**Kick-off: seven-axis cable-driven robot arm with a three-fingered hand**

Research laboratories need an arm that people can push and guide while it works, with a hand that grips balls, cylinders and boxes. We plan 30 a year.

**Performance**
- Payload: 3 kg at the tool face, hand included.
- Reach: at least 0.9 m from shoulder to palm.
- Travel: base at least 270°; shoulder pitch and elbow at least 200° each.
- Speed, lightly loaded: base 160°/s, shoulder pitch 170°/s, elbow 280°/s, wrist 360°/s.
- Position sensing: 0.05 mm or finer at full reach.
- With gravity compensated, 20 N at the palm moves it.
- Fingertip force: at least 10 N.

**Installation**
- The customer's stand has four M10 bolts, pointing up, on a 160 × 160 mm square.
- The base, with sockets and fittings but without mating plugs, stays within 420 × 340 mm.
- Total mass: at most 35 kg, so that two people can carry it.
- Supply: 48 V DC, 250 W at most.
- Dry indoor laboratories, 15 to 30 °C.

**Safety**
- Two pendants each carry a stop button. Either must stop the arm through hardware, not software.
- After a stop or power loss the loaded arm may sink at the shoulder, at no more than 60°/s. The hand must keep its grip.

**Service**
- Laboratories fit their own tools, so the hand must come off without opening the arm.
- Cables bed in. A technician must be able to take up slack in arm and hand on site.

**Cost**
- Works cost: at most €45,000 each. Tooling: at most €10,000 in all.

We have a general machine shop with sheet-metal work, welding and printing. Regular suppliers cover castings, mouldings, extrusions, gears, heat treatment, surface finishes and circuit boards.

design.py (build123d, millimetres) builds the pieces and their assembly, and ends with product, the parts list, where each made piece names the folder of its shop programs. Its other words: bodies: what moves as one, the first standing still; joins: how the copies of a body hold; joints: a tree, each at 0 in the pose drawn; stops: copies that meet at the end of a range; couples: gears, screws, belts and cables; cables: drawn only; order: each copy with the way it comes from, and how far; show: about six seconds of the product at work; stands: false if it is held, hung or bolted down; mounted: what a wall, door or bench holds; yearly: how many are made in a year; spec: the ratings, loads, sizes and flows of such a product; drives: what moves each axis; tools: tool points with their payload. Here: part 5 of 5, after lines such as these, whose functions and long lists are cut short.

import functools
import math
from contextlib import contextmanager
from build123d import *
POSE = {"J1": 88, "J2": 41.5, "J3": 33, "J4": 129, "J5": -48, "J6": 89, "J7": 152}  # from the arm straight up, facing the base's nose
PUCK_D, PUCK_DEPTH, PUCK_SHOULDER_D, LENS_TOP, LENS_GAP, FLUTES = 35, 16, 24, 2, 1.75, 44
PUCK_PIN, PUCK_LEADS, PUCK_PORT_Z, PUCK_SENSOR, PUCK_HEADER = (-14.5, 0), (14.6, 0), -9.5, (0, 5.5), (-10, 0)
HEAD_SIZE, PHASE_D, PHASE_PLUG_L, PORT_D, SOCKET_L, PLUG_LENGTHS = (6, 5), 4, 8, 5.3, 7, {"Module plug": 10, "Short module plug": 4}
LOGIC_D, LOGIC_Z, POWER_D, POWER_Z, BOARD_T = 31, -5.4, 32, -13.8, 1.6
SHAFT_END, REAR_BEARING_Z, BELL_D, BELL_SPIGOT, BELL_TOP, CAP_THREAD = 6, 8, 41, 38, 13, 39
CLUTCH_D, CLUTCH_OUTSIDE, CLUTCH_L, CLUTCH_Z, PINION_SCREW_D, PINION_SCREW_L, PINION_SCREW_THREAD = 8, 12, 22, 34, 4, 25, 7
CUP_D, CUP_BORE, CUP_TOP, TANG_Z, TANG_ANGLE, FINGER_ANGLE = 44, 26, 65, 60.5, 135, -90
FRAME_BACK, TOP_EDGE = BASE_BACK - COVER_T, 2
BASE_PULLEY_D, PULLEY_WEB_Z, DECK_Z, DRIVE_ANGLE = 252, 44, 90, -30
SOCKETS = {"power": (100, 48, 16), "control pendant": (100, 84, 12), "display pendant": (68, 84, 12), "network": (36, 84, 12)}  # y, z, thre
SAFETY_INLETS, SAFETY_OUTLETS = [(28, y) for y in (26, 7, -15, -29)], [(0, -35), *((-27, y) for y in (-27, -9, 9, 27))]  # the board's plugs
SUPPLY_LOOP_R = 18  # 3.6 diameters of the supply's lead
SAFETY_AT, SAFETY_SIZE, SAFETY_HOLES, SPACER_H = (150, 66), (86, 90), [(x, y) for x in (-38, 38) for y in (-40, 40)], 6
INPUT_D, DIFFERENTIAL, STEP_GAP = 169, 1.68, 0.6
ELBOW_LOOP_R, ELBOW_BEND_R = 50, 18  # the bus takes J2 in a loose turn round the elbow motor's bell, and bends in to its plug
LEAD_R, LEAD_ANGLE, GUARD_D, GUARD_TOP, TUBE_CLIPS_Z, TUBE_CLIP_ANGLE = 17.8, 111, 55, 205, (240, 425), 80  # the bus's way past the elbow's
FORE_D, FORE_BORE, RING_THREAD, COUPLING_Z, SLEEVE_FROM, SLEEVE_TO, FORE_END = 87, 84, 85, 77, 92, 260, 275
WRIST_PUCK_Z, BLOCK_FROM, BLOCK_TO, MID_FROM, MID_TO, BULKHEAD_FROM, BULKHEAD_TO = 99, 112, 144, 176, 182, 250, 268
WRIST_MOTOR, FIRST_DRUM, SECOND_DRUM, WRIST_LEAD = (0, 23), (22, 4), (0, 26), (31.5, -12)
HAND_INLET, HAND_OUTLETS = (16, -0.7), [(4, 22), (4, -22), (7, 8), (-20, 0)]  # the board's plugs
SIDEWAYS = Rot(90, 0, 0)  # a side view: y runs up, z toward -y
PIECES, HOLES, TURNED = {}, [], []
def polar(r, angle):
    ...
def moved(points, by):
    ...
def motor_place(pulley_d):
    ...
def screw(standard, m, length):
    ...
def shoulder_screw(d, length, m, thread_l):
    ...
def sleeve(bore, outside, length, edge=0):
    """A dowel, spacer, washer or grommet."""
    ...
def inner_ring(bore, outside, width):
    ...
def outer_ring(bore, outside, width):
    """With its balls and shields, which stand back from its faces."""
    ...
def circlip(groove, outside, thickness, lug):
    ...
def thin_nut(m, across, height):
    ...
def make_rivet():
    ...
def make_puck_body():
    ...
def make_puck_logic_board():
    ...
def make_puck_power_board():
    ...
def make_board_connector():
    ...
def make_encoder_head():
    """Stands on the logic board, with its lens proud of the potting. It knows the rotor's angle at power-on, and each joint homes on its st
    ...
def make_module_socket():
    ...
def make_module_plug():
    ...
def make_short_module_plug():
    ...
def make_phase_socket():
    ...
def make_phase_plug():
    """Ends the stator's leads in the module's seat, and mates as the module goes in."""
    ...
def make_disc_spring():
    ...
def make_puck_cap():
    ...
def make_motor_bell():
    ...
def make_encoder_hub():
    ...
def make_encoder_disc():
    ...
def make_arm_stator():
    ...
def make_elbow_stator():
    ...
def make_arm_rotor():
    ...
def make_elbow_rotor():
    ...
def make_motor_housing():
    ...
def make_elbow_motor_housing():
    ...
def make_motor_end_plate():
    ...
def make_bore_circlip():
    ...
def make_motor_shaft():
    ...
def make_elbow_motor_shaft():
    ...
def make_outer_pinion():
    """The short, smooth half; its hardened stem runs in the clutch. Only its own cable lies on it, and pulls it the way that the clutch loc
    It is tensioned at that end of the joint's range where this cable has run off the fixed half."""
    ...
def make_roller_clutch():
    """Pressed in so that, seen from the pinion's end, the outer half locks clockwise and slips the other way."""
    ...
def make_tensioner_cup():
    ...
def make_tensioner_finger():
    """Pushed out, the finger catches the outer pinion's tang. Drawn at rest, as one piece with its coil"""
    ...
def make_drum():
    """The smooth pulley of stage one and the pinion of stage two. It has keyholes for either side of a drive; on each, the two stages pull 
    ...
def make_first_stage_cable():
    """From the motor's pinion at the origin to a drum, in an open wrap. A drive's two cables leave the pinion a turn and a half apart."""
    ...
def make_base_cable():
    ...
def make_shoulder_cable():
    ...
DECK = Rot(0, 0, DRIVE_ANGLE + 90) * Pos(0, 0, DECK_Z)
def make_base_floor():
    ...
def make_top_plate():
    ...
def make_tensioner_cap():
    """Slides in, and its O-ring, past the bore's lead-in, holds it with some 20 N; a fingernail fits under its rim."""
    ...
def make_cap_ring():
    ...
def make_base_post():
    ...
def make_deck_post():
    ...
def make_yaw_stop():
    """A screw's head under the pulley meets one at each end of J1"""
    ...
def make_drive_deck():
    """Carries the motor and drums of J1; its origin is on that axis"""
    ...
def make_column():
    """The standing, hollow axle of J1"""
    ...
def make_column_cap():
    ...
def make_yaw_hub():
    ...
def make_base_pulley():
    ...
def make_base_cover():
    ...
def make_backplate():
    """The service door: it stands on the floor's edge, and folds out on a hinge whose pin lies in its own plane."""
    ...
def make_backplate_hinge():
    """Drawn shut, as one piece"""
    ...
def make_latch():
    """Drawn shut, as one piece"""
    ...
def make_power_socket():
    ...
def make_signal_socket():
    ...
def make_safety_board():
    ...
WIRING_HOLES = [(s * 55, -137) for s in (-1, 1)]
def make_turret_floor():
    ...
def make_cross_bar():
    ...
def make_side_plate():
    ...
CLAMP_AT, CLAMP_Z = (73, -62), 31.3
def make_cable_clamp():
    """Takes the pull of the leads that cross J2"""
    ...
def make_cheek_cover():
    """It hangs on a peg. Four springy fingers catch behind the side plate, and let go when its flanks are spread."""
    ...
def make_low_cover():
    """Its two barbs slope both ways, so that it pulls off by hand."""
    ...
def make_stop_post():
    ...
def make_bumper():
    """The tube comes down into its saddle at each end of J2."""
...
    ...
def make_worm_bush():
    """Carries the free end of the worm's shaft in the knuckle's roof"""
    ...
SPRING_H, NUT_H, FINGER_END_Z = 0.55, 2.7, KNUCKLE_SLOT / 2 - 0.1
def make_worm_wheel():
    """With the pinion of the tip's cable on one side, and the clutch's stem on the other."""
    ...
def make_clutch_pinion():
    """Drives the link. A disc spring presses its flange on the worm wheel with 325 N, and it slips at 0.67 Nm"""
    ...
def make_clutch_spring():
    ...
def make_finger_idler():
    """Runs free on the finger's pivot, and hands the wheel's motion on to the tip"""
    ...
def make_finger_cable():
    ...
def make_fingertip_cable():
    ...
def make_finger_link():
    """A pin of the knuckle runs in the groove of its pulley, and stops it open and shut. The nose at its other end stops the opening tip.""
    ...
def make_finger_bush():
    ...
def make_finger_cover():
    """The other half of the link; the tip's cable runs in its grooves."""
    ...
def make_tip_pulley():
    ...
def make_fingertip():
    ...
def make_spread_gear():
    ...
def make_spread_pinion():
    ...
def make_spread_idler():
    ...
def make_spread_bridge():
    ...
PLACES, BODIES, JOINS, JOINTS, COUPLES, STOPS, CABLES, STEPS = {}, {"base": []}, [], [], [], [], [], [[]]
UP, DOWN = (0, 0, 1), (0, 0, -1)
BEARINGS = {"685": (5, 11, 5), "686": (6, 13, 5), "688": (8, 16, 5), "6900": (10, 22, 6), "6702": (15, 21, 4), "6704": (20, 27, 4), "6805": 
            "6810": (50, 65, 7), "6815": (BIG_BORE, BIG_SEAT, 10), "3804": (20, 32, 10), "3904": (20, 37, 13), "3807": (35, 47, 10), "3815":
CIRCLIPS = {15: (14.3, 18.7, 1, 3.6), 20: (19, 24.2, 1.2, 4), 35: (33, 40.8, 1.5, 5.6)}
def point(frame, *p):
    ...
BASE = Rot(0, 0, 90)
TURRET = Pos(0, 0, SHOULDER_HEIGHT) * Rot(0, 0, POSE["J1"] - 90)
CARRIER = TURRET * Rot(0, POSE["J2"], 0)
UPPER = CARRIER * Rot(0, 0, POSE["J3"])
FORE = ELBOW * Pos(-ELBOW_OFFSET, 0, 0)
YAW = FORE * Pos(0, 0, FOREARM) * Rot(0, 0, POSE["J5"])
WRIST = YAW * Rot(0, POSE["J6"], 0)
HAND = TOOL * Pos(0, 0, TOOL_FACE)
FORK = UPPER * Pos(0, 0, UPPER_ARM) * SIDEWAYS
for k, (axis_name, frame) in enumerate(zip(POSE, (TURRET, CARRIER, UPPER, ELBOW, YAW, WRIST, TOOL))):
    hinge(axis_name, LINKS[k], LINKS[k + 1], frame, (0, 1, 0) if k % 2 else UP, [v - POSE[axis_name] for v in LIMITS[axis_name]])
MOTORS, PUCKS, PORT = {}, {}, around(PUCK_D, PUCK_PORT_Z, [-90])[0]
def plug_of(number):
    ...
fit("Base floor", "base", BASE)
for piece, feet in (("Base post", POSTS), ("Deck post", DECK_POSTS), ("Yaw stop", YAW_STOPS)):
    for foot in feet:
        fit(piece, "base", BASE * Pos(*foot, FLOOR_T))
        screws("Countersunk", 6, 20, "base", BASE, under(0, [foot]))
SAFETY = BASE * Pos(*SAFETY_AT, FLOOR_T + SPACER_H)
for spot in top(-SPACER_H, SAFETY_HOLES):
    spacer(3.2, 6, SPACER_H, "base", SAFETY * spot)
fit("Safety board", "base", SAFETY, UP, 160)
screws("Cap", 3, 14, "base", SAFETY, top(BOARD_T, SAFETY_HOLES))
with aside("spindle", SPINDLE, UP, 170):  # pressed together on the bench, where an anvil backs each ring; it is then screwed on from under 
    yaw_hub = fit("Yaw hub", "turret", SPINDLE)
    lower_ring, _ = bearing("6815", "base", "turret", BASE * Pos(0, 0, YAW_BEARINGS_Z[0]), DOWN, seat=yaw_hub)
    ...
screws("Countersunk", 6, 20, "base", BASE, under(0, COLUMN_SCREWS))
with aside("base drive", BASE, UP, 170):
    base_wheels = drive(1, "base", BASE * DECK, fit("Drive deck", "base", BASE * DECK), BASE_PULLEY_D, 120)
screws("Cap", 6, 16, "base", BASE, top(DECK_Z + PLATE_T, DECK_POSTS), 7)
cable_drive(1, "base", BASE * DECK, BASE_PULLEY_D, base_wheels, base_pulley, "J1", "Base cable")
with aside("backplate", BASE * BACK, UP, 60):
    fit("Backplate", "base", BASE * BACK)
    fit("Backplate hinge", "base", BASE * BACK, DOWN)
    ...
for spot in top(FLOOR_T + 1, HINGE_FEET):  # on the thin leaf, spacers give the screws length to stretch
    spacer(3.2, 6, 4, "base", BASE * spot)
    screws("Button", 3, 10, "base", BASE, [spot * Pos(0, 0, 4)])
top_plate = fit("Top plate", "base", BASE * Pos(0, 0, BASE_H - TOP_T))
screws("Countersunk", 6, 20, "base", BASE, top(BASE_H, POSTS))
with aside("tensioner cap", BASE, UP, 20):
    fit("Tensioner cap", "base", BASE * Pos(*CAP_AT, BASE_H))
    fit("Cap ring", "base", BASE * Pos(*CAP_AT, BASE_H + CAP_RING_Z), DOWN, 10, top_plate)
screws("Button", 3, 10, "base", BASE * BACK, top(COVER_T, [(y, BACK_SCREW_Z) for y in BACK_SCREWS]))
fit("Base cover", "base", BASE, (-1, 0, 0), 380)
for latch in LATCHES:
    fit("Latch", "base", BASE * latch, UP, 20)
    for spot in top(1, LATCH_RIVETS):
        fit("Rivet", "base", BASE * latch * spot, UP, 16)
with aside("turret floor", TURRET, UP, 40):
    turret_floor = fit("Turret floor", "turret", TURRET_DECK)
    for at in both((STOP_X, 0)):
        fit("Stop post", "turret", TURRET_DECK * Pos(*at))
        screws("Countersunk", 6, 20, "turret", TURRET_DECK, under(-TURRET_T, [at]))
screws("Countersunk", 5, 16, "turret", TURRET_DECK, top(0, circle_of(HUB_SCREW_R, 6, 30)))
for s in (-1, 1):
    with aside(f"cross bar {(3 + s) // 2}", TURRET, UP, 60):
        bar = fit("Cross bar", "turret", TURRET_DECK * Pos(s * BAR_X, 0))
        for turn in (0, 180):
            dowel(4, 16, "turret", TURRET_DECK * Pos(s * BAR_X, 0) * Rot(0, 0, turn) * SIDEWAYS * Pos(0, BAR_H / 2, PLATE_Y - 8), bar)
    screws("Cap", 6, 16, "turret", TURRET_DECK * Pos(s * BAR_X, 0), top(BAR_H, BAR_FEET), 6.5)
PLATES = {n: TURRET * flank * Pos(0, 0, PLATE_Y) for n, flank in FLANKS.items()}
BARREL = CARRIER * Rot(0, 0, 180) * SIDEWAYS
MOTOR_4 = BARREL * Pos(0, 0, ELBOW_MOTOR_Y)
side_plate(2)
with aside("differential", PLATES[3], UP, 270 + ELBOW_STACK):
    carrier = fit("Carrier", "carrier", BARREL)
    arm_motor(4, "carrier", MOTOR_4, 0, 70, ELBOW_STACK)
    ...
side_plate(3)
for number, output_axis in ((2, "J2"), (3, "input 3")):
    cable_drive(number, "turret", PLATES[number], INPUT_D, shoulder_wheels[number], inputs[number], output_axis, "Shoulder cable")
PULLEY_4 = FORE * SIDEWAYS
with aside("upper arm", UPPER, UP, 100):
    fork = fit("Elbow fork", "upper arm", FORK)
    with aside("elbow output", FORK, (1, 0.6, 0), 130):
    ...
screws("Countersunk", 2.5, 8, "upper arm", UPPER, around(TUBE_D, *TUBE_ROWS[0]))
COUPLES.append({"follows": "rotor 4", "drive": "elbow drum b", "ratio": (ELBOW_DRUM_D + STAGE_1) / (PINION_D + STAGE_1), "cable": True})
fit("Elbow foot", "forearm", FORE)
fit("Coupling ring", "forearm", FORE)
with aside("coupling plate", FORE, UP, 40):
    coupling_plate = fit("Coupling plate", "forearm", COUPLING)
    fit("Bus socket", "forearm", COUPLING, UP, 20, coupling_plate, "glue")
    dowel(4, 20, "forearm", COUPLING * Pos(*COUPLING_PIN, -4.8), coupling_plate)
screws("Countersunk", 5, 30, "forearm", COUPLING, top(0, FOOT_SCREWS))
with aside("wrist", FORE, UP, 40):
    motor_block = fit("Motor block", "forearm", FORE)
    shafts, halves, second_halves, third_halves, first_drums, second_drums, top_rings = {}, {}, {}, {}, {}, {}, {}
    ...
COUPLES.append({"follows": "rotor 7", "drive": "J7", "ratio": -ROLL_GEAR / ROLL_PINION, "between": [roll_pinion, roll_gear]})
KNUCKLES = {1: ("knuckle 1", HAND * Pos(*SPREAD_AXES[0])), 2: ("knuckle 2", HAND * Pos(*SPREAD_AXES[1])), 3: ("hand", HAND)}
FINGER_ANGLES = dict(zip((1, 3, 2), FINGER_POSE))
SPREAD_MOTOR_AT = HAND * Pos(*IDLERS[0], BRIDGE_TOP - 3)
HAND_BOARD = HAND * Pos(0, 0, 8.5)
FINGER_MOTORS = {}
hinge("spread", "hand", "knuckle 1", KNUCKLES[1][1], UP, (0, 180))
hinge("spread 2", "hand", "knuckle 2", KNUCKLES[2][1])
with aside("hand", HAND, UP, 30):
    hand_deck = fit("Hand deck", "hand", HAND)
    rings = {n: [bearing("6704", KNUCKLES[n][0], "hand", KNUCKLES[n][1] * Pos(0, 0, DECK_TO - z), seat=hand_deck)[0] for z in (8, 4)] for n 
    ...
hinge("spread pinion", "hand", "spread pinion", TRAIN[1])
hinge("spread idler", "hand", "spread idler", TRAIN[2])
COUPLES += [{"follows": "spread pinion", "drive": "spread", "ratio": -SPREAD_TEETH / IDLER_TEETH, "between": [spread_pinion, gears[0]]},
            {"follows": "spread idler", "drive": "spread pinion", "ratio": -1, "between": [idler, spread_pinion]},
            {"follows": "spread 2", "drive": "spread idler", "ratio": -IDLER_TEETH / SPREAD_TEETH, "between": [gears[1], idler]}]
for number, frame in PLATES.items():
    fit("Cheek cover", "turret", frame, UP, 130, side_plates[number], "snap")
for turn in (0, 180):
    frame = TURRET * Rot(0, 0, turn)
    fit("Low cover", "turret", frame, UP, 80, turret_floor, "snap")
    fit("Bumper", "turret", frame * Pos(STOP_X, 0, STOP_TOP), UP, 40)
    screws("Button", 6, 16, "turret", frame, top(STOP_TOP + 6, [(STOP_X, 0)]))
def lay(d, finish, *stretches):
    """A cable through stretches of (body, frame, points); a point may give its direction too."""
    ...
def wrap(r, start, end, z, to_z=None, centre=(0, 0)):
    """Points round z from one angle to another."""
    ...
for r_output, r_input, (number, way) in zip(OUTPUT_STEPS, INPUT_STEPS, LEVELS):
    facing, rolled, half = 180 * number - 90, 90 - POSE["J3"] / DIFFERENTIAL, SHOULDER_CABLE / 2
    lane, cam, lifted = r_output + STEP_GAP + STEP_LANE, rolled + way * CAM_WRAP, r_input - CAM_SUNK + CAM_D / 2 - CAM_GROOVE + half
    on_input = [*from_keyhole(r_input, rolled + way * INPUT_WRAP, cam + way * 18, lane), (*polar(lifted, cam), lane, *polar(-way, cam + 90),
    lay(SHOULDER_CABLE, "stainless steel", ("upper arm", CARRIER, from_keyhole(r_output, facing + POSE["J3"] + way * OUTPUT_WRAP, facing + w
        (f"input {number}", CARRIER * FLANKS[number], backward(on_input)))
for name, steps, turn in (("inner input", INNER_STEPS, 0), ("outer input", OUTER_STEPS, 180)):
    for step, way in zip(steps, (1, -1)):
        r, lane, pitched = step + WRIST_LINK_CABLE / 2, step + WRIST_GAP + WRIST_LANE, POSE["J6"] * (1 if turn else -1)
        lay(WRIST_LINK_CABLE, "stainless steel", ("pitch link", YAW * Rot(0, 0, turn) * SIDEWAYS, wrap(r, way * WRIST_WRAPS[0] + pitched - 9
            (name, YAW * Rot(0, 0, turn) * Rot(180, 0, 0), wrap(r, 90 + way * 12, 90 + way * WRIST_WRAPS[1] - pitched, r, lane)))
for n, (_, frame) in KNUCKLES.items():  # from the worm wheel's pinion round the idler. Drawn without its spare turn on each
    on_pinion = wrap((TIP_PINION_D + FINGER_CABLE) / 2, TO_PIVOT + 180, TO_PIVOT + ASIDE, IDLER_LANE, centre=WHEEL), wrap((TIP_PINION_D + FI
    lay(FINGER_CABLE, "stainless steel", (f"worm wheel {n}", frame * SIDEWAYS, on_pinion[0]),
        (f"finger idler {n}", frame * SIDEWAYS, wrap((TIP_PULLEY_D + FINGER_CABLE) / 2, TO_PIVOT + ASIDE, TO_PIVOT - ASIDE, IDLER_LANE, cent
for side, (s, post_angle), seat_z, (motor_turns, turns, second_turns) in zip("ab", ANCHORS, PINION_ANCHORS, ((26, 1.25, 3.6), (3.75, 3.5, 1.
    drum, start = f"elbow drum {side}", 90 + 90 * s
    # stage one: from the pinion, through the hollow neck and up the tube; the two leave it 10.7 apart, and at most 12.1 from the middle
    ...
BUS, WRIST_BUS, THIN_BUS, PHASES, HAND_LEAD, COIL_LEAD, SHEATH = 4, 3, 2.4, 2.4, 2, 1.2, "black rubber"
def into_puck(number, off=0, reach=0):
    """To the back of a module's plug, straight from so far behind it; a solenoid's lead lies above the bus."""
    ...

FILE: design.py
def from_board(at, toward):
    """Up from a plug of the safety board, and over."""
    way = (Vector(*toward) - Vector(*at)).normalized()
    return "base", SAFETY, [(*at, BOARD_T, *UP), (*(Vector(*at, BOARD_T + 13) + way * 13), *way)]


def up_the_column(outlet, y, z, x):
    """Under the pulley, through the column's window and up J1; x and y keep the four cables apart."""
    return [from_board(outlet, (-90, -SAFETY_AT[1])), ("base", BASE, [(62, 2 * y, z), (40, y, z, -1, 0, 0), (x + 13, y, z, -1, 0, 0), (x, y, z + 13, *UP), (x, y, 75, *UP)])]


def behind_cheek(number):
    """Out through the side plate, and up beside the drum."""
    x, y = WIRING_HOLES[1]
    return "turret", PLATES[number], [(x - 3, y - 6, -35, *UP), (x + 3, y - 4, 14, *UP), (x + 12, y + 12, 28), (74, -98, 28, 0, 1, 0), (*CLAMP_AT, CLAMP_Z - 1.2, 0, 1, 0), (58, -30, 40)]


for (y, z, m), at in zip(SOCKETS.values(), SAFETY_INLETS):  # each takes a loop, so that the backplate can fold out
    x_plug, y_plug = moved([at], SAFETY_AT)[0]
    if m > 12:
        loop = "base", BASE * SIDEWAYS, wrap(SUPPLY_LOOP_R, 270, 0, -y - 12, -y, (x_plug - SUPPLY_LOOP_R, z + SUPPLY_LOOP_R))
    else:
        loop = "base", BASE, [(165, y, z + 6, -1, 0, 0), (146, (y + y_plug) / 2, z - 14, *DOWN)]
    lay(BUS + (m > 12), SHEATH, ("base", BASE, [(FRAME_BACK - 11, y, z, -1, 0, 0)]), loop, ("base", BASE, [(x_plug, y_plug, 30, *DOWN)]), ("base", SAFETY, [(*at, BOARD_T, *DOWN)]))
lay(BUS, SHEATH, from_board(SAFETY_OUTLETS[0], (22, -70)), ("base", BASE, [(163, -5, 28, 0, -1, 0)]), into_puck(1, -0.6, 12))
for number, outlet, y, z, x in ((2, 1, -2.3, 28.7, -7), (3, 2, 2.3, 33.3, 7)):
    lay(BUS, SHEATH, *up_the_column(SAFETY_OUTLETS[outlet], y, z, x),
        ("turret", TURRET * Rot(0, 0, 180 * number), [(6, -8, -196, *UP), (16, -14, -172), (40, -17, -160), (46, -19.5, -149, *UP)]), into_puck(number, -0.6, 6))
lay(BUS, SHEATH, *up_the_column(SAFETY_OUTLETS[3], -2.3, 33.3, 7), ("turret", TURRET, [(13, -2, -196, *UP), (24, -8, -174), (48, -18, -158), (52, -36, -146)]), behind_cheek(2),
    ("turret", PLATES[2], wrap(ELBOW_LOOP_R, 20, 155, 46)), ("carrier", PUCKS[4][1], wrap(ELBOW_BEND_R, -90, -135, PUCK_PORT_Z, centre=(ELBOW_BEND_R, -PUCK_D / 2 - PLUG_LENGTHS[plug_of(4)]))), into_puck(4))
J4_PLANE, LEAD_WAY, (LEAD_X, LEAD_Y) = FORK * Pos(*J4_AT), CARRIER * Rot(0, 0, LEAD_ANGLE), polar(LEAD_R, LEAD_ANGLE)
LOOSE_TURNS = wrap(34, LEAD_ANGLE + 45, POSE["J3"] + TUBE_CLIP_ANGLE - 45 + 4 * 360, 158, GUARD_TOP - 7)
lay(WRIST_BUS, SHEATH, *up_the_column(SAFETY_OUTLETS[4], 2.3, 28.7, -7), ("turret", TURRET, [(-13, 2, -196, *UP), (-24, 8, -174), (-48, 18, -158), (-52, 36, -146)]), behind_cheek(3),
    ("turret", PLATES[3], [(24, -6, 44), (2, 0, 20, *DOWN)]),
    ("carrier", BARREL, [(2, 8, 80), (-LEAD_X, 26, 40, *DOWN), (-LEAD_X, 26, LEAD_Y + 10, *DOWN), (-LEAD_X, 36, LEAD_Y, 0, 1, 0)]),
    ("carrier", LEAD_WAY, [(LEAD_R, 0, 132, *UP), (22, 0, 141, 0.77, 0, 0.64), (28, 0.4, 146, 0.75, 0.15, 0.64)]), ("carrier", CARRIER, LOOSE_TURNS[:len(LOOSE_TURNS) // 2]), ("upper arm", CARRIER, LOOSE_TURNS[len(LOOSE_TURNS) // 2:]),
    ("upper arm", UPPER * Rot(0, 0, TUBE_CLIP_ANGLE), [(CLIP_R, 0, TUBE_CLIPS_Z[0] - 10, *UP), (CLIP_R, 0, TUBE_CLIPS_Z[1] + 6, *UP)]),
    ("upper arm", FORK, [(10, -95, -29), (12, -74, -27.2, 0, 1, 0), (14, -50, -28)]),
    ("upper arm", J4_PLANE, [(*polar(26, 225), -27.5, *polar(1, 45), 0), (*polar(10, 225), -27, *polar(1, 45), 0), (*polar(2, 45), -15, *UP)]),
    ("forearm", PULLEY_4 * Pos(*J4_AT), [(*polar(10, 150), 0, *polar(1, 150), 0)]),
    ("forearm", FORE, [(21, 0, 20), (10, 0, 38), (0, 0, 60, *UP), (0, 0, COUPLING_Z - 4.7, *UP)]))
PLUG_TOP = COUPLING_Z + 5.2
for number, s in ((5, 1), (6, -1)):
    lay(THIN_BUS, SHEATH, ("forearm", FORE, [(-0.4, 2.6 * s, PLUG_TOP, *UP), (0, 3.2 * s, WRIST_PUCK_Z + PUCK_PORT_Z - PORT_D / 2, *UP)]))
for s, ending in ((-1, [("pitch link", WRIST, [(-21, -7, 0.6), (-22, -15, 1.3)]), into_puck(7)]),
                  (1, [("pitch link", WRIST, [(-19, 1.3, 8, *UP), (-12, 1, 21), (0, 0, 42, *UP)]), ("hand", HAND, [(0, 0, -4.7, *UP)])])):
    x, y = WRIST_LEAD[0] + 0.8 * s, WRIST_LEAD[1] + s
    lay(THIN_BUS, SHEATH, ("forearm", FORE, [(2.8, 1.3 * s, PLUG_TOP, *UP), (11, 1.3 * s, 90, 1, 0, 0), (25, -6 + 1.6 * s, 90), (x, y, 100, *UP), (x, y, MID_TO, *UP), (24, -12 + 1.3 * s, 192), (9, -6 + 1.5 * s, 194), (0, 1.3 * s, 203, *UP)]),
        ("yaw link", YAW, [(0, 1.3 * s, -40, *UP), (0, 1.3 * s, 11, *UP)]), *ending)
for number, (body, frame, _) in PUCKS.items():
    start = (PUCK_LEADS[0] + 1.2 * (number < 5), 0, BELL_TOP + 1.5)
    lay(PHASES, "red rubber", (body, frame, [(*start, *(Vector(*PUCK_LEADS, BELL_TOP - 1) - Vector(*start)).normalized()), (*PUCK_LEADS, PHASE_PLUG_L, *DOWN)]))


COIL_END = polar(CUP_D / 2 + 2, FINGER_ANGLE)


def coil(frame, body, *onward):
    return body, frame, [(*COIL_END, TANG_Z, 1, 0, 0), *onward]


lay(COIL_LEAD, SHEATH, coil(BASE * DECK * Pos(*motor_place(BASE_PULLEY_D)), "base", (20, -27, 54), (24, -38, 30), (20, -40, 0), (30, -28, -40), (36, 0, -67)), into_puck(1, 2, 6))
for number in PLATES:
    lay(COIL_LEAD, SHEATH, coil(PLATES[number] * Pos(*motor_place(INPUT_D)), "turret", (22, -21, 56), (40, -10, 46), (46, 4, 16), (46, 5, -30), (42, 2, -61)), into_puck(number, 2, 2))
lay(COIL_LEAD, SHEATH, ("carrier", MOTOR_4, [(*COIL_END, TANG_Z, *UP), (4, -18, 90), (6, -6, 140, *UP)]),
    ("turret", PLATES[3], [(24, -12, 48), (58, -30, 44), (*CLAMP_AT, CLAMP_Z + 2.2, 0, -1, 0), (74, -98, 32), (64, -122, 32), (54, -131, 12), (50, -131, -30), (44, -134, -61)]), into_puck(3, 2))
lay(THIN_BUS, SHEATH, ("hand", HAND, [(0, 0, 5.2, *UP), (0, 0, 10.4, *UP), (8, 0, 18.4, 1, 0, 0)]), ("hand", HAND_BOARD, [(*HAND_INLET, BOARD_T, *DOWN)]))
for (body, frame, at), outlet in zip([*((*KNUCKLES[n], (4 * (n == 3), 5.5 * (n == 3), FINGER_MOTOR_TOP - FINGER_MOTOR_L)) for n in KNUCKLES), ("hand", SPREAD_MOTOR_AT, (0, -7, -25))], HAND_OUTLETS):
    lay(HAND_LEAD, SHEATH, (body, frame, [(*at, *DOWN)]), ("hand", HAND_BOARD, [(*outlet, BOARD_T, *DOWN)]))

if __name__ == "__main__":
    assembly = Compound(children=[
        PLACES["Base floor"][0] * make_base_floor(),  # Base floor-1
        *[place * make_base_post() for place in PLACES["Base post"]],  # Base post
        *[place * make_deck_post() for place in PLACES["Deck post"]],  # Deck post
        *[place * make_yaw_stop() for place in PLACES["Yaw stop"]],  # Yaw stop
        PLACES["Safety board"][0] * make_safety_board(),  # Safety board-1
        PLACES["Column"][0] * make_column(),  # Column-1
        PLACES["Yaw hub"][0] * make_yaw_hub(),  # Yaw hub-1
        PLACES["Base pulley"][0] * make_base_pulley(),  # Base pulley-1
        PLACES["Column cap"][0] * make_column_cap(),  # Column cap-1
        PLACES["Drive deck"][0] * make_drive_deck(),  # Drive deck-1
        *[place * make_motor_end_plate() for place in PLACES["Motor end plate"]],  # Motor end plate
        *[place * make_motor_shaft() for place in PLACES["Motor shaft"]],  # Motor shaft
        *[place * make_motor_housing() for place in PLACES["Motor housing"]],  # Motor housing
        *[place * make_motor_bell() for place in PLACES["Motor bell"]],  # Motor bell
        *[place * make_encoder_hub() for place in PLACES["Encoder hub"]],  # Encoder hub
        *[place * make_puck_body() for place in PLACES["Puck body"]],  # Puck body
        *[place * make_puck_logic_board() for place in PLACES["Puck logic board"]],  # Puck logic board
        *[place * make_puck_power_board() for place in PLACES["Puck power board"]],  # Puck power board

        *[place * make_puck_cap() for place in PLACES["Puck cap"]],  # Puck cap
        *[place * make_outer_pinion() for place in PLACES["Outer pinion"]],  # Outer pinion
        *[place * make_drum() for place in PLACES["Drum"]],  # Drum
        *[place * make_tensioner_cup() for place in PLACES["Tensioner cup"]],  # Tensioner cup
        PLACES["Backplate"][0] * make_backplate(),  # Backplate-1
        PLACES["Top plate"][0] * make_top_plate(),  # Top plate-1
        PLACES["Tensioner cap"][0] * make_tensioner_cap(),  # Tensioner cap-1
        PLACES["Base cover"][0] * make_base_cover(),  # Base cover-1
        PLACES["Turret floor"][0] * make_turret_floor(),  # Turret floor-1
        *[place * make_stop_post() for place in PLACES["Stop post"]],  # Stop post
        *[place * make_cross_bar() for place in PLACES["Cross bar"]],  # Cross bar
        *[place * make_side_plate() for place in PLACES["Side plate"]],  # Side plate
        PLACES["Carrier"][0] * make_carrier(),  # Carrier-1
        PLACES["Elbow motor shaft"][0] * make_elbow_motor_shaft(),  # Elbow motor shaft-1
        PLACES["Elbow motor housing"][0] * make_elbow_motor_housing(),  # Elbow motor housing-1
        PLACES["Neck"][0] * make_neck(),  # Neck-1
        *[place * make_stop_pin() for place in PLACES["Stop pin"]],  # Stop pin
        PLACES["Output pulley"][0] * make_output_pulley(),  # Output pulley-1
        PLACES["Neck nut"][0] * make_neck_nut(),  # Neck nut-1
        PLACES["Lead guard"][0] * make_lead_guard(),  # Lead guard-1
        PLACES["Input pulley"][0] * make_input_pulley(),  # Input pulley-1
        *[place * make_cam_lock() for place in PLACES["Cam lock"]],  # Cam lock
        *[place * make_trunnion_spacer() for place in PLACES["Trunnion spacer"]],  # Trunnion spacer
        PLACES["Second input pulley"][0] * make_second_input_pulley(),  # Second input pulley-1
        PLACES["Hood"][0] * make_hood(),  # Hood-1
        PLACES["Elbow fork"][0] * make_elbow_fork(),  # Elbow fork-1
        PLACES["Elbow pulley"][0] * make_elbow_pulley(),  # Elbow pulley-1
        PLACES["Elbow axle"][0] * make_elbow_axle(),  # Elbow axle-1
        *[place * make_elbow_drum() for place in PLACES["Elbow drum"]],  # Elbow drum
        PLACES["Right elbow plate"][0] * make_right_elbow_plate(),  # Right elbow plate-1
        PLACES["Left elbow plate"][0] * make_left_elbow_plate(),  # Left elbow plate-1
        PLACES["Upper arm tube"][0] * make_upper_arm_tube(),  # Upper arm tube-1
        PLACES["Elbow foot"][0] * make_elbow_foot(),  # Elbow foot-1
        PLACES["Coupling ring"][0] * make_coupling_ring(),  # Coupling ring-1
        PLACES["Coupling plate"][0] * make_coupling_plate(),  # Coupling plate-1
        PLACES["Motor block"][0] * make_motor_block(),  # Motor block-1
        *[place * make_wrist_motor_shaft() for place in PLACES["Wrist motor shaft"]],  # Wrist motor shaft
        *[place * make_wrist_pinion() for place in PLACES["Wrist pinion"]],  # Wrist pinion
        PLACES["Wrist base"][0] * make_wrist_base(),  # Wrist base-1
        *[place * make_first_wrist_drum() for place in PLACES["First wrist drum"]],  # First wrist drum
        PLACES["Middle plate"][0] * make_middle_plate(),  # Middle plate-1
        *[place * make_wrist_post() for place in PLACES["Wrist post"]],  # Wrist post
        *[place * make_second_wrist_drum() for place in PLACES["Second wrist drum"]],  # Second wrist drum
        PLACES["Puck plate"][0] * make_puck_plate(),  # Puck plate-1
        PLACES["Bulkhead"][0] * make_bulkhead(),  # Bulkhead-1
        PLACES["Bearing retainer"][0] * make_bearing_retainer(),  # Bearing retainer-1
        PLACES["Outer wrist input"][0] * make_outer_wrist_input(),  # Outer wrist input-1
        PLACES["Inner wrist input"][0] * make_inner_wrist_input(),  # Inner wrist input-1
        PLACES["Inner wrist pulley"][0] * make_inner_wrist_pulley(),  # Inner wrist pulley-1
        PLACES["Yaw stem"][0] * make_yaw_stem(),  # Yaw stem-1
        PLACES["Pitch pin"][0] * make_pitch_pin(),  # Pitch pin-1
        PLACES["Sleeve"][0] * make_sleeve(),  # Sleeve-1
        PLACES["Wiring shield"][0] * make_wiring_shield(),  # Wiring shield-1
        PLACES["Stop arm"][0] * make_stop_arm(),  # Stop arm-1
        PLACES["Inner pitch arm"][0] * make_inner_pitch_arm(),  # Inner pitch arm-1
        PLACES["Inner tension worm"][0] * make_inner_tension_worm(),  # Inner tension worm-1
        PLACES["Outer pitch arm"][0] * make_outer_pitch_arm(),  # Outer pitch arm-1
        PLACES["Outer tension worm"][0] * make_outer_tension_worm(),  # Outer tension worm-1
        PLACES["Gear case"][0] * make_gear_case(),  # Gear case-1
        PLACES["Roll motor housing"][0] * make_roll_motor_housing(),  # Roll motor housing-1
        PLACES["Roll motor shaft"][0] * make_roll_motor_shaft(),  # Roll motor shaft-1
        PLACES["Roll pinion"][0] * make_roll_pinion(),  # Roll pinion-1
        PLACES["Tool hub"][0] * make_tool_hub(),  # Tool hub-1
        *[place * make_shroud() for place in PLACES["Shroud"]],  # Shroud
        PLACES["Tool plate"][0] * make_tool_plate(),  # Tool plate-1
        PLACES["Roll gear"][0] * make_roll_gear(),  # Roll gear-1
        PLACES["Hand deck"][0] * make_hand_deck(),  # Hand deck-1
        *[place * make_knuckle() for place in PLACES["Knuckle"]],  # Knuckle
        *[place * make_worm() for place in PLACES["Worm"]],  # Worm
        *[place * make_worm_wheel() for place in PLACES["Worm wheel"]],  # Worm wheel
        *[place * make_clutch_pinion() for place in PLACES["Clutch pinion"]],  # Clutch pinion
        *[place * make_finger_link() for place in PLACES["Finger link"]],  # Finger link
        *[place * make_finger_idler() for place in PLACES["Finger idler"]],  # Finger idler
        *[place * make_fingertip() for place in PLACES["Fingertip"]],  # Fingertip
        *[place * make_tip_pulley() for place in PLACES["Tip pulley"]],  # Tip pulley
        *[place * make_finger_cover() for place in PLACES["Finger cover"]],  # Finger cover
        *[place * make_knuckle_inlay() for place in PLACES["Knuckle inlay"]],  # Knuckle inlay
        *[place * make_spread_gear() for place in PLACES["Spread gear"]],  # Spread gear
        PLACES["Spread idler"][0] * make_spread_idler(),  # Spread idler-1
        PLACES["Spread bridge"][0] * make_spread_bridge(),  # Spread bridge-1
        PLACES["Spread pinion"][0] * make_spread_pinion(),  # Spread pinion-1
        PLACES["Palm"][0] * make_palm(),  # Palm-1
        PLACES["Palm block"][0] * make_palm_block(),  # Palm block-1
        PLACES["Hand shell"][0] * make_hand_shell(),  # Hand shell-1
        PLACES["Hand base"][0] * make_hand_base(),  # Hand base-1
        PLACES["Hand ring"][0] * make_hand_ring(),  # Hand ring-1
        PLACES["Hand board"][0] * make_hand_board(),  # Hand board-1
        *[place * make_cheek_cover() for place in PLACES["Cheek cover"]],  # Cheek cover
        *[place * make_low_cover() for place in PLACES["Low cover"]],  # Low cover
        *[place * make_bumper() for place in PLACES["Bumper"]],  # Bumper
        *[place * make_arm_rotor() for place in PLACES["Arm rotor"]],  # Arm rotor
        *[place * make_arm_stator() for place in PLACES["Arm stator"]],  # Arm stator
        PLACES["Elbow rotor"][0] * make_elbow_rotor(),  # Elbow rotor-1
        PLACES["Elbow stator"][0] * make_elbow_stator(),  # Elbow stator-1
        *[place * make_phase_plug() for place in PLACES["Phase plug"]],  # Phase plug
        *[place * make_encoder_disc() for place in PLACES["Encoder disc"]],  # Encoder disc
        *[place * make_encoder_head() for place in PLACES["Encoder head"]],  # Encoder head
        *[place * make_board_connector() for place in PLACES["Board connector"]],  # Board connector
        *[place * make_phase_socket() for place in PLACES["Phase socket"]],  # Phase socket
        *[place * make_module_socket() for place in PLACES["Module socket"]],  # Module socket
        *[place * make_disc_spring() for place in PLACES["Disc spring"]],  # Disc spring
        *[place * make_module_plug() for place in PLACES["Module plug"]],  # Module plug
        *[place * make_roller_clutch() for place in PLACES["Roller clutch"]],  # Roller clutch
        *[place * make_base_cable() for place in PLACES["Base cable"]],  # Base cable
        *[place * make_first_stage_cable() for place in PLACES["First stage cable"]],  # First stage cable
        *[place * make_tensioner_finger() for place in PLACES["Tensioner finger"]],  # Tensioner finger
        PLACES["Backplate hinge"][0] * make_backplate_hinge(),  # Backplate hinge-1
        *[place * make_rivet() for place in PLACES["Rivet"]],  # Rivet
        PLACES["Power socket"][0] * make_power_socket(),  # Power socket-1
        *[place * make_signal_socket() for place in PLACES["Signal socket"]],  # Signal socket
        PLACES["Cap ring"][0] * make_cap_ring(),  # Cap ring-1
        *[place * make_latch() for place in PLACES["Latch"]],  # Latch
        *[place * make_cable_clamp() for place in PLACES["Cable clamp"]],  # Cable clamp
        *[place * make_shoulder_cable() for place in PLACES["Shoulder cable"]],  # Shoulder cable
        *[place * make_needle_bearing() for place in PLACES["Needle bearing"]],  # Needle bearing
        *[place * make_thrust_washer() for place in PLACES["Thrust washer"]],  # Thrust washer
        PLACES["Drum axle"][0] * make_drum_axle(),  # Drum axle-1
        *[place * make_lead_clip() for place in PLACES["Lead clip"]],  # Lead clip
        *[place * make_bus_socket() for place in PLACES["Bus socket"]],  # Bus socket
        *[place * make_wrist_stator() for place in PLACES["Wrist stator"]],  # Wrist stator
        *[place * make_wrist_rotor() for place in PLACES["Wrist rotor"]],  # Wrist rotor
        *[place * make_short_module_plug() for place in PLACES["Short module plug"]],  # Short module plug
        *[place * make_bus_plug() for place in PLACES["Bus plug"]],  # Bus plug
        *[place * make_third_wrist_cable() for place in PLACES["Third wrist cable"]],  # Third wrist cable
        *[place * make_second_wrist_cable() for place in PLACES["Second wrist cable"]],  # Second wrist cable
        *[place * make_first_wrist_cable() for place in PLACES["First wrist cable"]],  # First wrist cable
        PLACES["Roll stator"][0] * make_roll_stator(),  # Roll stator-1
        PLACES["Roll rotor"][0] * make_roll_rotor(),  # Roll rotor-1
        *[place * make_finger_motor() for place in PLACES["Finger motor"]],  # Finger motor
        *[place * make_finger_motor_shaft() for place in PLACES["Finger motor shaft"]],  # Finger motor shaft
        *[place * make_thrust_bearing() for place in PLACES["Thrust bearing"]],  # Thrust bearing
        *[place * make_clutch_spring() for place in PLACES["Clutch spring"]],  # Clutch spring
        *[place * make_worm_bush() for place in PLACES["Worm bush"]],  # Worm bush
        *[place * make_finger_bush() for place in PLACES["Finger bush"]],  # Finger bush
        *[place * make_finger_cable() for place in PLACES["Finger cable"]],  # Finger cable
        *[place * make_fingertip_cable() for place in PLACES["Fingertip cable"]],  # Fingertip cable
        PLACES["Spread motor"][0] * make_spread_motor(),  # Spread motor-1
        PLACES["Spread motor shaft"][0] * make_spread_motor_shaft(),  # Spread motor shaft-1
        *[place * make_bore_circlip() for place in PLACES["Bore circlip"]],  # Bore circlip
        PLACES["Circlip 15"][0] * circlip(*CIRCLIPS[15]),  # Circlip 15-1
        *[place * circlip(*CIRCLIPS[20]) for place in PLACES["Circlip 20"]],  # Circlip 20
        PLACES["Circlip 35"][0] * circlip(*CIRCLIPS[35]),  # Circlip 35-1
        PLACES["3804 inner ring"][0] * inner_ring(*BEARINGS["3804"]),  # 3804 inner ring-1
        PLACES["3807 inner ring"][0] * inner_ring(*BEARINGS["3807"]),  # 3807 inner ring-1
        *[place * inner_ring(*BEARINGS["3815"]) for place in PLACES["3815 inner ring"]],  # 3815 inner ring
        *[place * inner_ring(*BEARINGS["3904"]) for place in PLACES["3904 inner ring"]],  # 3904 inner ring
        *[place * inner_ring(*BEARINGS["6702"]) for place in PLACES["6702 inner ring"]],  # 6702 inner ring
        *[place * inner_ring(*BEARINGS["6704"]) for place in PLACES["6704 inner ring"]],  # 6704 inner ring
        *[place * inner_ring(*BEARINGS["6805"]) for place in PLACES["6805 inner ring"]],  # 6805 inner ring
        *[place * inner_ring(*BEARINGS["6810"]) for place in PLACES["6810 inner ring"]],  # 6810 inner ring
        *[place * inner_ring(*BEARINGS["6815"]) for place in PLACES["6815 inner ring"]],  # 6815 inner ring
        *[place * inner_ring(*BEARINGS["685"]) for place in PLACES["685 inner ring"]],  # 685 inner ring
        *[place * inner_ring(*BEARINGS["686"]) for place in PLACES["686 inner ring"]],  # 686 inner ring
        *[place * inner_ring(*BEARINGS["688"]) for place in PLACES["688 inner ring"]],  # 688 inner ring
        *[place * inner_ring(*BEARINGS["6900"]) for place in PLACES["6900 inner ring"]],  # 6900 inner ring
        PLACES["3804 outer ring"][0] * outer_ring(*BEARINGS["3804"]),  # 3804 outer ring-1
        PLACES["3807 outer ring"][0] * outer_ring(*BEARINGS["3807"]),  # 3807 outer ring-1
        *[place * outer_ring(*BEARINGS["3815"]) for place in PLACES["3815 outer ring"]],  # 3815 outer ring
        *[place * outer_ring(*BEARINGS["3904"]) for place in PLACES["3904 outer ring"]],  # 3904 outer ring
        *[place * outer_ring(*BEARINGS["6702"]) for place in PLACES["6702 outer ring"]],  # 6702 outer ring
        *[place * outer_ring(*BEARINGS["6704"]) for place in PLACES["6704 outer ring"]],  # 6704 outer ring
        *[place * outer_ring(*BEARINGS["6805"]) for place in PLACES["6805 outer ring"]],  # 6805 outer ring
        *[place * outer_ring(*BEARINGS["6810"]) for place in PLACES["6810 outer ring"]],  # 6810 outer ring
        *[place * outer_ring(*BEARINGS["6815"]) for place in PLACES["6815 outer ring"]],  # 6815 outer ring
        *[place * outer_ring(*BEARINGS["685"]) for place in PLACES["685 outer ring"]],  # 685 outer ring
        *[place * outer_ring(*BEARINGS["686"]) for place in PLACES["686 outer ring"]],  # 686 outer ring
        *[place * outer_ring(*BEARINGS["688"]) for place in PLACES["688 outer ring"]],  # 688 outer ring
        *[place * outer_ring(*BEARINGS["6900"]) for place in PLACES["6900 outer ring"]],  # 6900 outer ring
        *[place * screw("ISO10642", 2, 6) for place in PLACES["Countersunk screw M2x6"]],  # Countersunk screw M2x6
        *[place * screw("ISO10642", 2.5, 10) for place in PLACES["Countersunk screw M2.5x10"]],  # Countersunk screw M2.5x10
        *[place * screw("ISO10642", 2.5, 16) for place in PLACES["Countersunk screw M2.5x16"]],  # Countersunk screw M2.5x16
        *[place * screw("ISO10642", 2.5, 6) for place in PLACES["Countersunk screw M2.5x6"]],  # Countersunk screw M2.5x6
        *[place * screw("ISO10642", 2.5, 8) for place in PLACES["Countersunk screw M2.5x8"]],  # Countersunk screw M2.5x8
        *[place * screw("ISO10642", 3, 10) for place in PLACES["Countersunk screw M3x10"]],  # Countersunk screw M3x10
        *[place * screw("ISO10642", 3, 6) for place in PLACES["Countersunk screw M3x6"]],  # Countersunk screw M3x6
        *[place * screw("ISO10642", 3, 8) for place in PLACES["Countersunk screw M3x8"]],  # Countersunk screw M3x8
        *[place * screw("ISO10642", 4, 20) for place in PLACES["Countersunk screw M4x20"]],  # Countersunk screw M4x20
        *[place * screw("ISO10642", 5, 16) for place in PLACES["Countersunk screw M5x16"]],  # Countersunk screw M5x16
        *[place * screw("ISO10642", 5, 30) for place in PLACES["Countersunk screw M5x30"]],  # Countersunk screw M5x30
        *[place * screw("ISO10642", 6, 20) for place in PLACES["Countersunk screw M6x20"]],  # Countersunk screw M6x20
        *[place * screw("ISO4026", 2, 2) for place in PLACES["Set screw M2x2"]],  # Set screw M2x2
        *[place * screw("ISO4026", 3, 3) for place in PLACES["Set screw M3x3"]],  # Set screw M3x3
        *[place * screw("ISO4026", 3, 6) for place in PLACES["Set screw M3x6"]],  # Set screw M3x6
        *[place * screw("ISO4762", 2, 10) for place in PLACES["Cap screw M2x10"]],  # Cap screw M2x10
        *[place * screw("ISO4762", 2, 5) for place in PLACES["Cap screw M2x5"]],  # Cap screw M2x5
        *[place * screw("ISO4762", 3, 10) for place in PLACES["Cap screw M3x10"]],  # Cap screw M3x10
        *[place * screw("ISO4762", 3, 14) for place in PLACES["Cap screw M3x14"]],  # Cap screw M3x14
        *[place * screw("ISO4762", 3, 25) for place in PLACES["Cap screw M3x25"]],  # Cap screw M3x25
        *[place * screw("ISO4762", 3, 30) for place in PLACES["Cap screw M3x30"]],  # Cap screw M3x30
        *[place * screw("ISO4762", 3, 60) for place in PLACES["Cap screw M3x60"]],  # Cap screw M3x60
        PLACES["Cap screw M4x10"][0] * screw("ISO4762", 4, 10),  # Cap screw M4x10-1
        *[place * screw("ISO4762", 4, 12) for place in PLACES["Cap screw M4x12"]],  # Cap screw M4x12
        *[place * screw("ISO4762", 4, 16) for place in PLACES["Cap screw M4x16"]],  # Cap screw M4x16
        *[place * screw("ISO4762", 4, 90) for place in PLACES["Cap screw M4x90"]],  # Cap screw M4x90
        *[place * screw("ISO4762", 5, 14) for place in PLACES["Cap screw M5x14"]],  # Cap screw M5x14
        *[place * screw("ISO4762", 5, 16) for place in PLACES["Cap screw M5x16"]],  # Cap screw M5x16
        *[place * screw("ISO4762", 6, 16) for place in PLACES["Cap screw M6x16"]],  # Cap screw M6x16
        PLACES["Cap screw M6x6"][0] * screw("ISO4762", 6, 6),  # Cap screw M6x6-1
        *[place * screw("ISO7380", 3, 10) for place in PLACES["Button screw M3x10"]],  # Button screw M3x10
        *[place * screw("ISO7380", 3, 6) for place in PLACES["Button screw M3x6"]],  # Button screw M3x6
        PLACES["Button screw M4x8"][0] * screw("ISO7380", 4, 8),  # Button screw M4x8-1
        *[place * screw("ISO7380", 6, 16) for place in PLACES["Button screw M6x16"]],  # Button screw M6x16
        *[place * shoulder_screw(PINION_SCREW_D, PINION_SCREW_L, 3, PINION_SCREW_THREAD) for place in PLACES["Pinion screw"]],  # Pinion screw
        *[place * sleeve(0, 10, 10, 0.2) for place in PLACES["Dowel 10x10"]],  # Dowel 10x10
        *[place * sleeve(0, 2, 5, 0.2) for place in PLACES["Dowel 2x5"]],  # Dowel 2x5
        *[place * sleeve(0, 2, 6, 0.2) for place in PLACES["Dowel 2x6"]],  # Dowel 2x6
        PLACES["Dowel 2.5x10"][0] * sleeve(0, 2.5, 10, 0.2),  # Dowel 2.5x10-1
        *[place * sleeve(0, 2.5, 6, 0.2) for place in PLACES["Dowel 2.5x6"]],  # Dowel 2.5x6
        *[place * sleeve(0, 3, 10, 0.2) for place in PLACES["Dowel 3x10"]],  # Dowel 3x10
        PLACES["Dowel 3x12"][0] * sleeve(0, 3, 12, 0.2),  # Dowel 3x12-1
        *[place * sleeve(0, 3, 18, 0.2) for place in PLACES["Dowel 3x18"]],  # Dowel 3x18
        *[place * sleeve(0, 3, 20, 0.2) for place in PLACES["Dowel 3x20"]],  # Dowel 3x20
        *[place * sleeve(0, 3, 22, 0.2) for place in PLACES["Dowel 3x22"]],  # Dowel 3x22
        *[place * sleeve(0, 3, 6, 0.2) for place in PLACES["Dowel 3x6"]],  # Dowel 3x6
        PLACES["Dowel 3x8"][0] * sleeve(0, 3, 8, 0.2),  # Dowel 3x8-1
        PLACES["Dowel 4x12"][0] * sleeve(0, 4, 12, 0.2),  # Dowel 4x12-1
        *[place * sleeve(0, 4, 16, 0.2) for place in PLACES["Dowel 4x16"]],  # Dowel 4x16
        PLACES["Dowel 4x20"][0] * sleeve(0, 4, 20, 0.2),  # Dowel 4x20-1
        *[place * sleeve(0, 8, 20, 0.2) for place in PLACES["Dowel 8x20"]],  # Dowel 8x20
        PLACES["Grommet 14x18x10"][0] * sleeve(14, 18, 10),  # Grommet 14x18x10-1
        *[place * sleeve(2.5, 4, 5) for place in PLACES["Grommet 2.5x4x5"]],  # Grommet 2.5x4x5
        *[place * sleeve(24, 32, 14) for place in PLACES["Grommet 24x32x14"]],  # Grommet 24x32x14
        *[place * sleeve(2.2, 6, 0.5) for place in PLACES["Spacer 2.2x6x0.5"]],  # Spacer 2.2x6x0.5
        *[place * sleeve(3.2, 6, 0.5) for place in PLACES["Spacer 3.2x6x0.5"]],  # Spacer 3.2x6x0.5
        *[place * sleeve(3.2, 6, 4) for place in PLACES["Spacer 3.2x6x4"]],  # Spacer 3.2x6x4
        *[place * sleeve(3.2, 6, 5) for place in PLACES["Spacer 3.2x6x5"]],  # Spacer 3.2x6x5
        *[place * sleeve(3.2, 6, 6) for place in PLACES["Spacer 3.2x6x6"]],  # Spacer 3.2x6x6
        *[place * sleeve(3.2, 9, 0.8) for place in PLACES["Spacer 3.2x9x0.8"]],  # Spacer 3.2x9x0.8
        PLACES["Grommet 4x10x8"][0] * sleeve(4, 10, 8),  # Grommet 4x10x8-1
        PLACES["Spacer 4.3x16x2"][0] * sleeve(4.3, 16, 2),  # Spacer 4.3x16x2-1
        *[place * sleeve(4.3, 8, 35) for place in PLACES["Spacer 4.3x8x35"]],  # Spacer 4.3x8x35
        PLACES["Grommet 5.4x9x6"][0] * sleeve(5.4, 9, 6),  # Grommet 5.4x9x6-1
        PLACES["Grommet 8x12x3"][0] * sleeve(8, 12, 3),  # Grommet 8x12x3-1
        *[place * thin_nut(12, 18, 6) for place in PLACES["Thin nut M12"]],  # Thin nut M12
        PLACES["Thin nut M16"][0] * thin_nut(16, 24, 8),  # Thin nut M16-1
        *[place * thin_nut(5, 8, NUT_H) for place in PLACES["Thin nut M5"]],  # Thin nut M5
    ])

# Ratios: J1 42, J2 28.25, J3 16.8, J4 18, J5 and J6 9.6, J7 14.9. The modules' current limits set the peaks.
# A differential's two motors share each of its joints; "by" takes one motor, so the other stands with the joint named in "with"
ARM_DRIVES = {"J1": (1, 54, 77, 160, None), "J2": (2, 73, 160, 170, "J3"), "J3": (3, 43, 95, 280, "J2"), "J4": (4, 23, 29, 280, None),
              "J5": (5, 3.8, 11, 360, "J6"), "J6": (6, 3.8, 11, 360, "J5"), "J7": (7, 1, 2.7, 360, None)}  # motor, rated and peak Nm, degrees a second, the joint that shares it

product = {
    "name": "Cable-driven seven-axis arm with three-fingered hand",
    "yearly": 30,
    "pieces": PIECES,
    "bodies": BODIES,
    "joins": JOINS,
    "joints": JOINTS,
    "couples": COUPLES,
    "stops": STOPS,
    "drives": [*({"joint": joint, "by": MOTORS[n], "rated": rated, "peak": peak, "speed": speed, **({"with": mate} if mate else {})} for joint, (n, rated, peak, speed, mate) in ARM_DRIVES.items()),
               *({"joint": f"finger {n}", "by": by, "rated": 0.7, "peak": 2, "speed": 140} for n, by in FINGER_MOTORS.items()),
               {"joint": "spread", "by": SPREAD_DRIVE, "rated": 0.3, "peak": 0.8, "speed": 360}],
    "tools": [{"on": "Tool plate-1", "at": point(HAND, 0, 0, 0), "payload_kg": 3}],
    "cables": CABLES,
    "order": STEPS[0],
    "show": [
        {"move": {"J1": -35, "J2": 8, "J3": -33, "J4": -35, "J5": 48, "J6": -50, "J7": -62, "spread": 180, **{f"finger {n}": 15 - a for n, a in FINGER_ANGLES.items()}}, "seconds": 1.6},
        {"move": {"J2": 22, "J4": -42, **{f"finger {n}": 85 - a for n, a in FINGER_ANGLES.items()}}, "seconds": 1},
        {"move": {"J1": -130, "J2": -25, "J3": -60, "J4": -60, "J5": -40, "J6": -120, "J7": -180}, "seconds": 2},
        {"move": {**{joint: 0 for joint in POSE}, "spread": 0, **{f"finger {n}": 0 for n in FINGER_ANGLES}}, "seconds": 1.8},
    ],
    "stands": False,
    "mounted": ["Base floor-1"],
    "spec": {"grams": 28200, "volts": 48, "watts": 250},
}
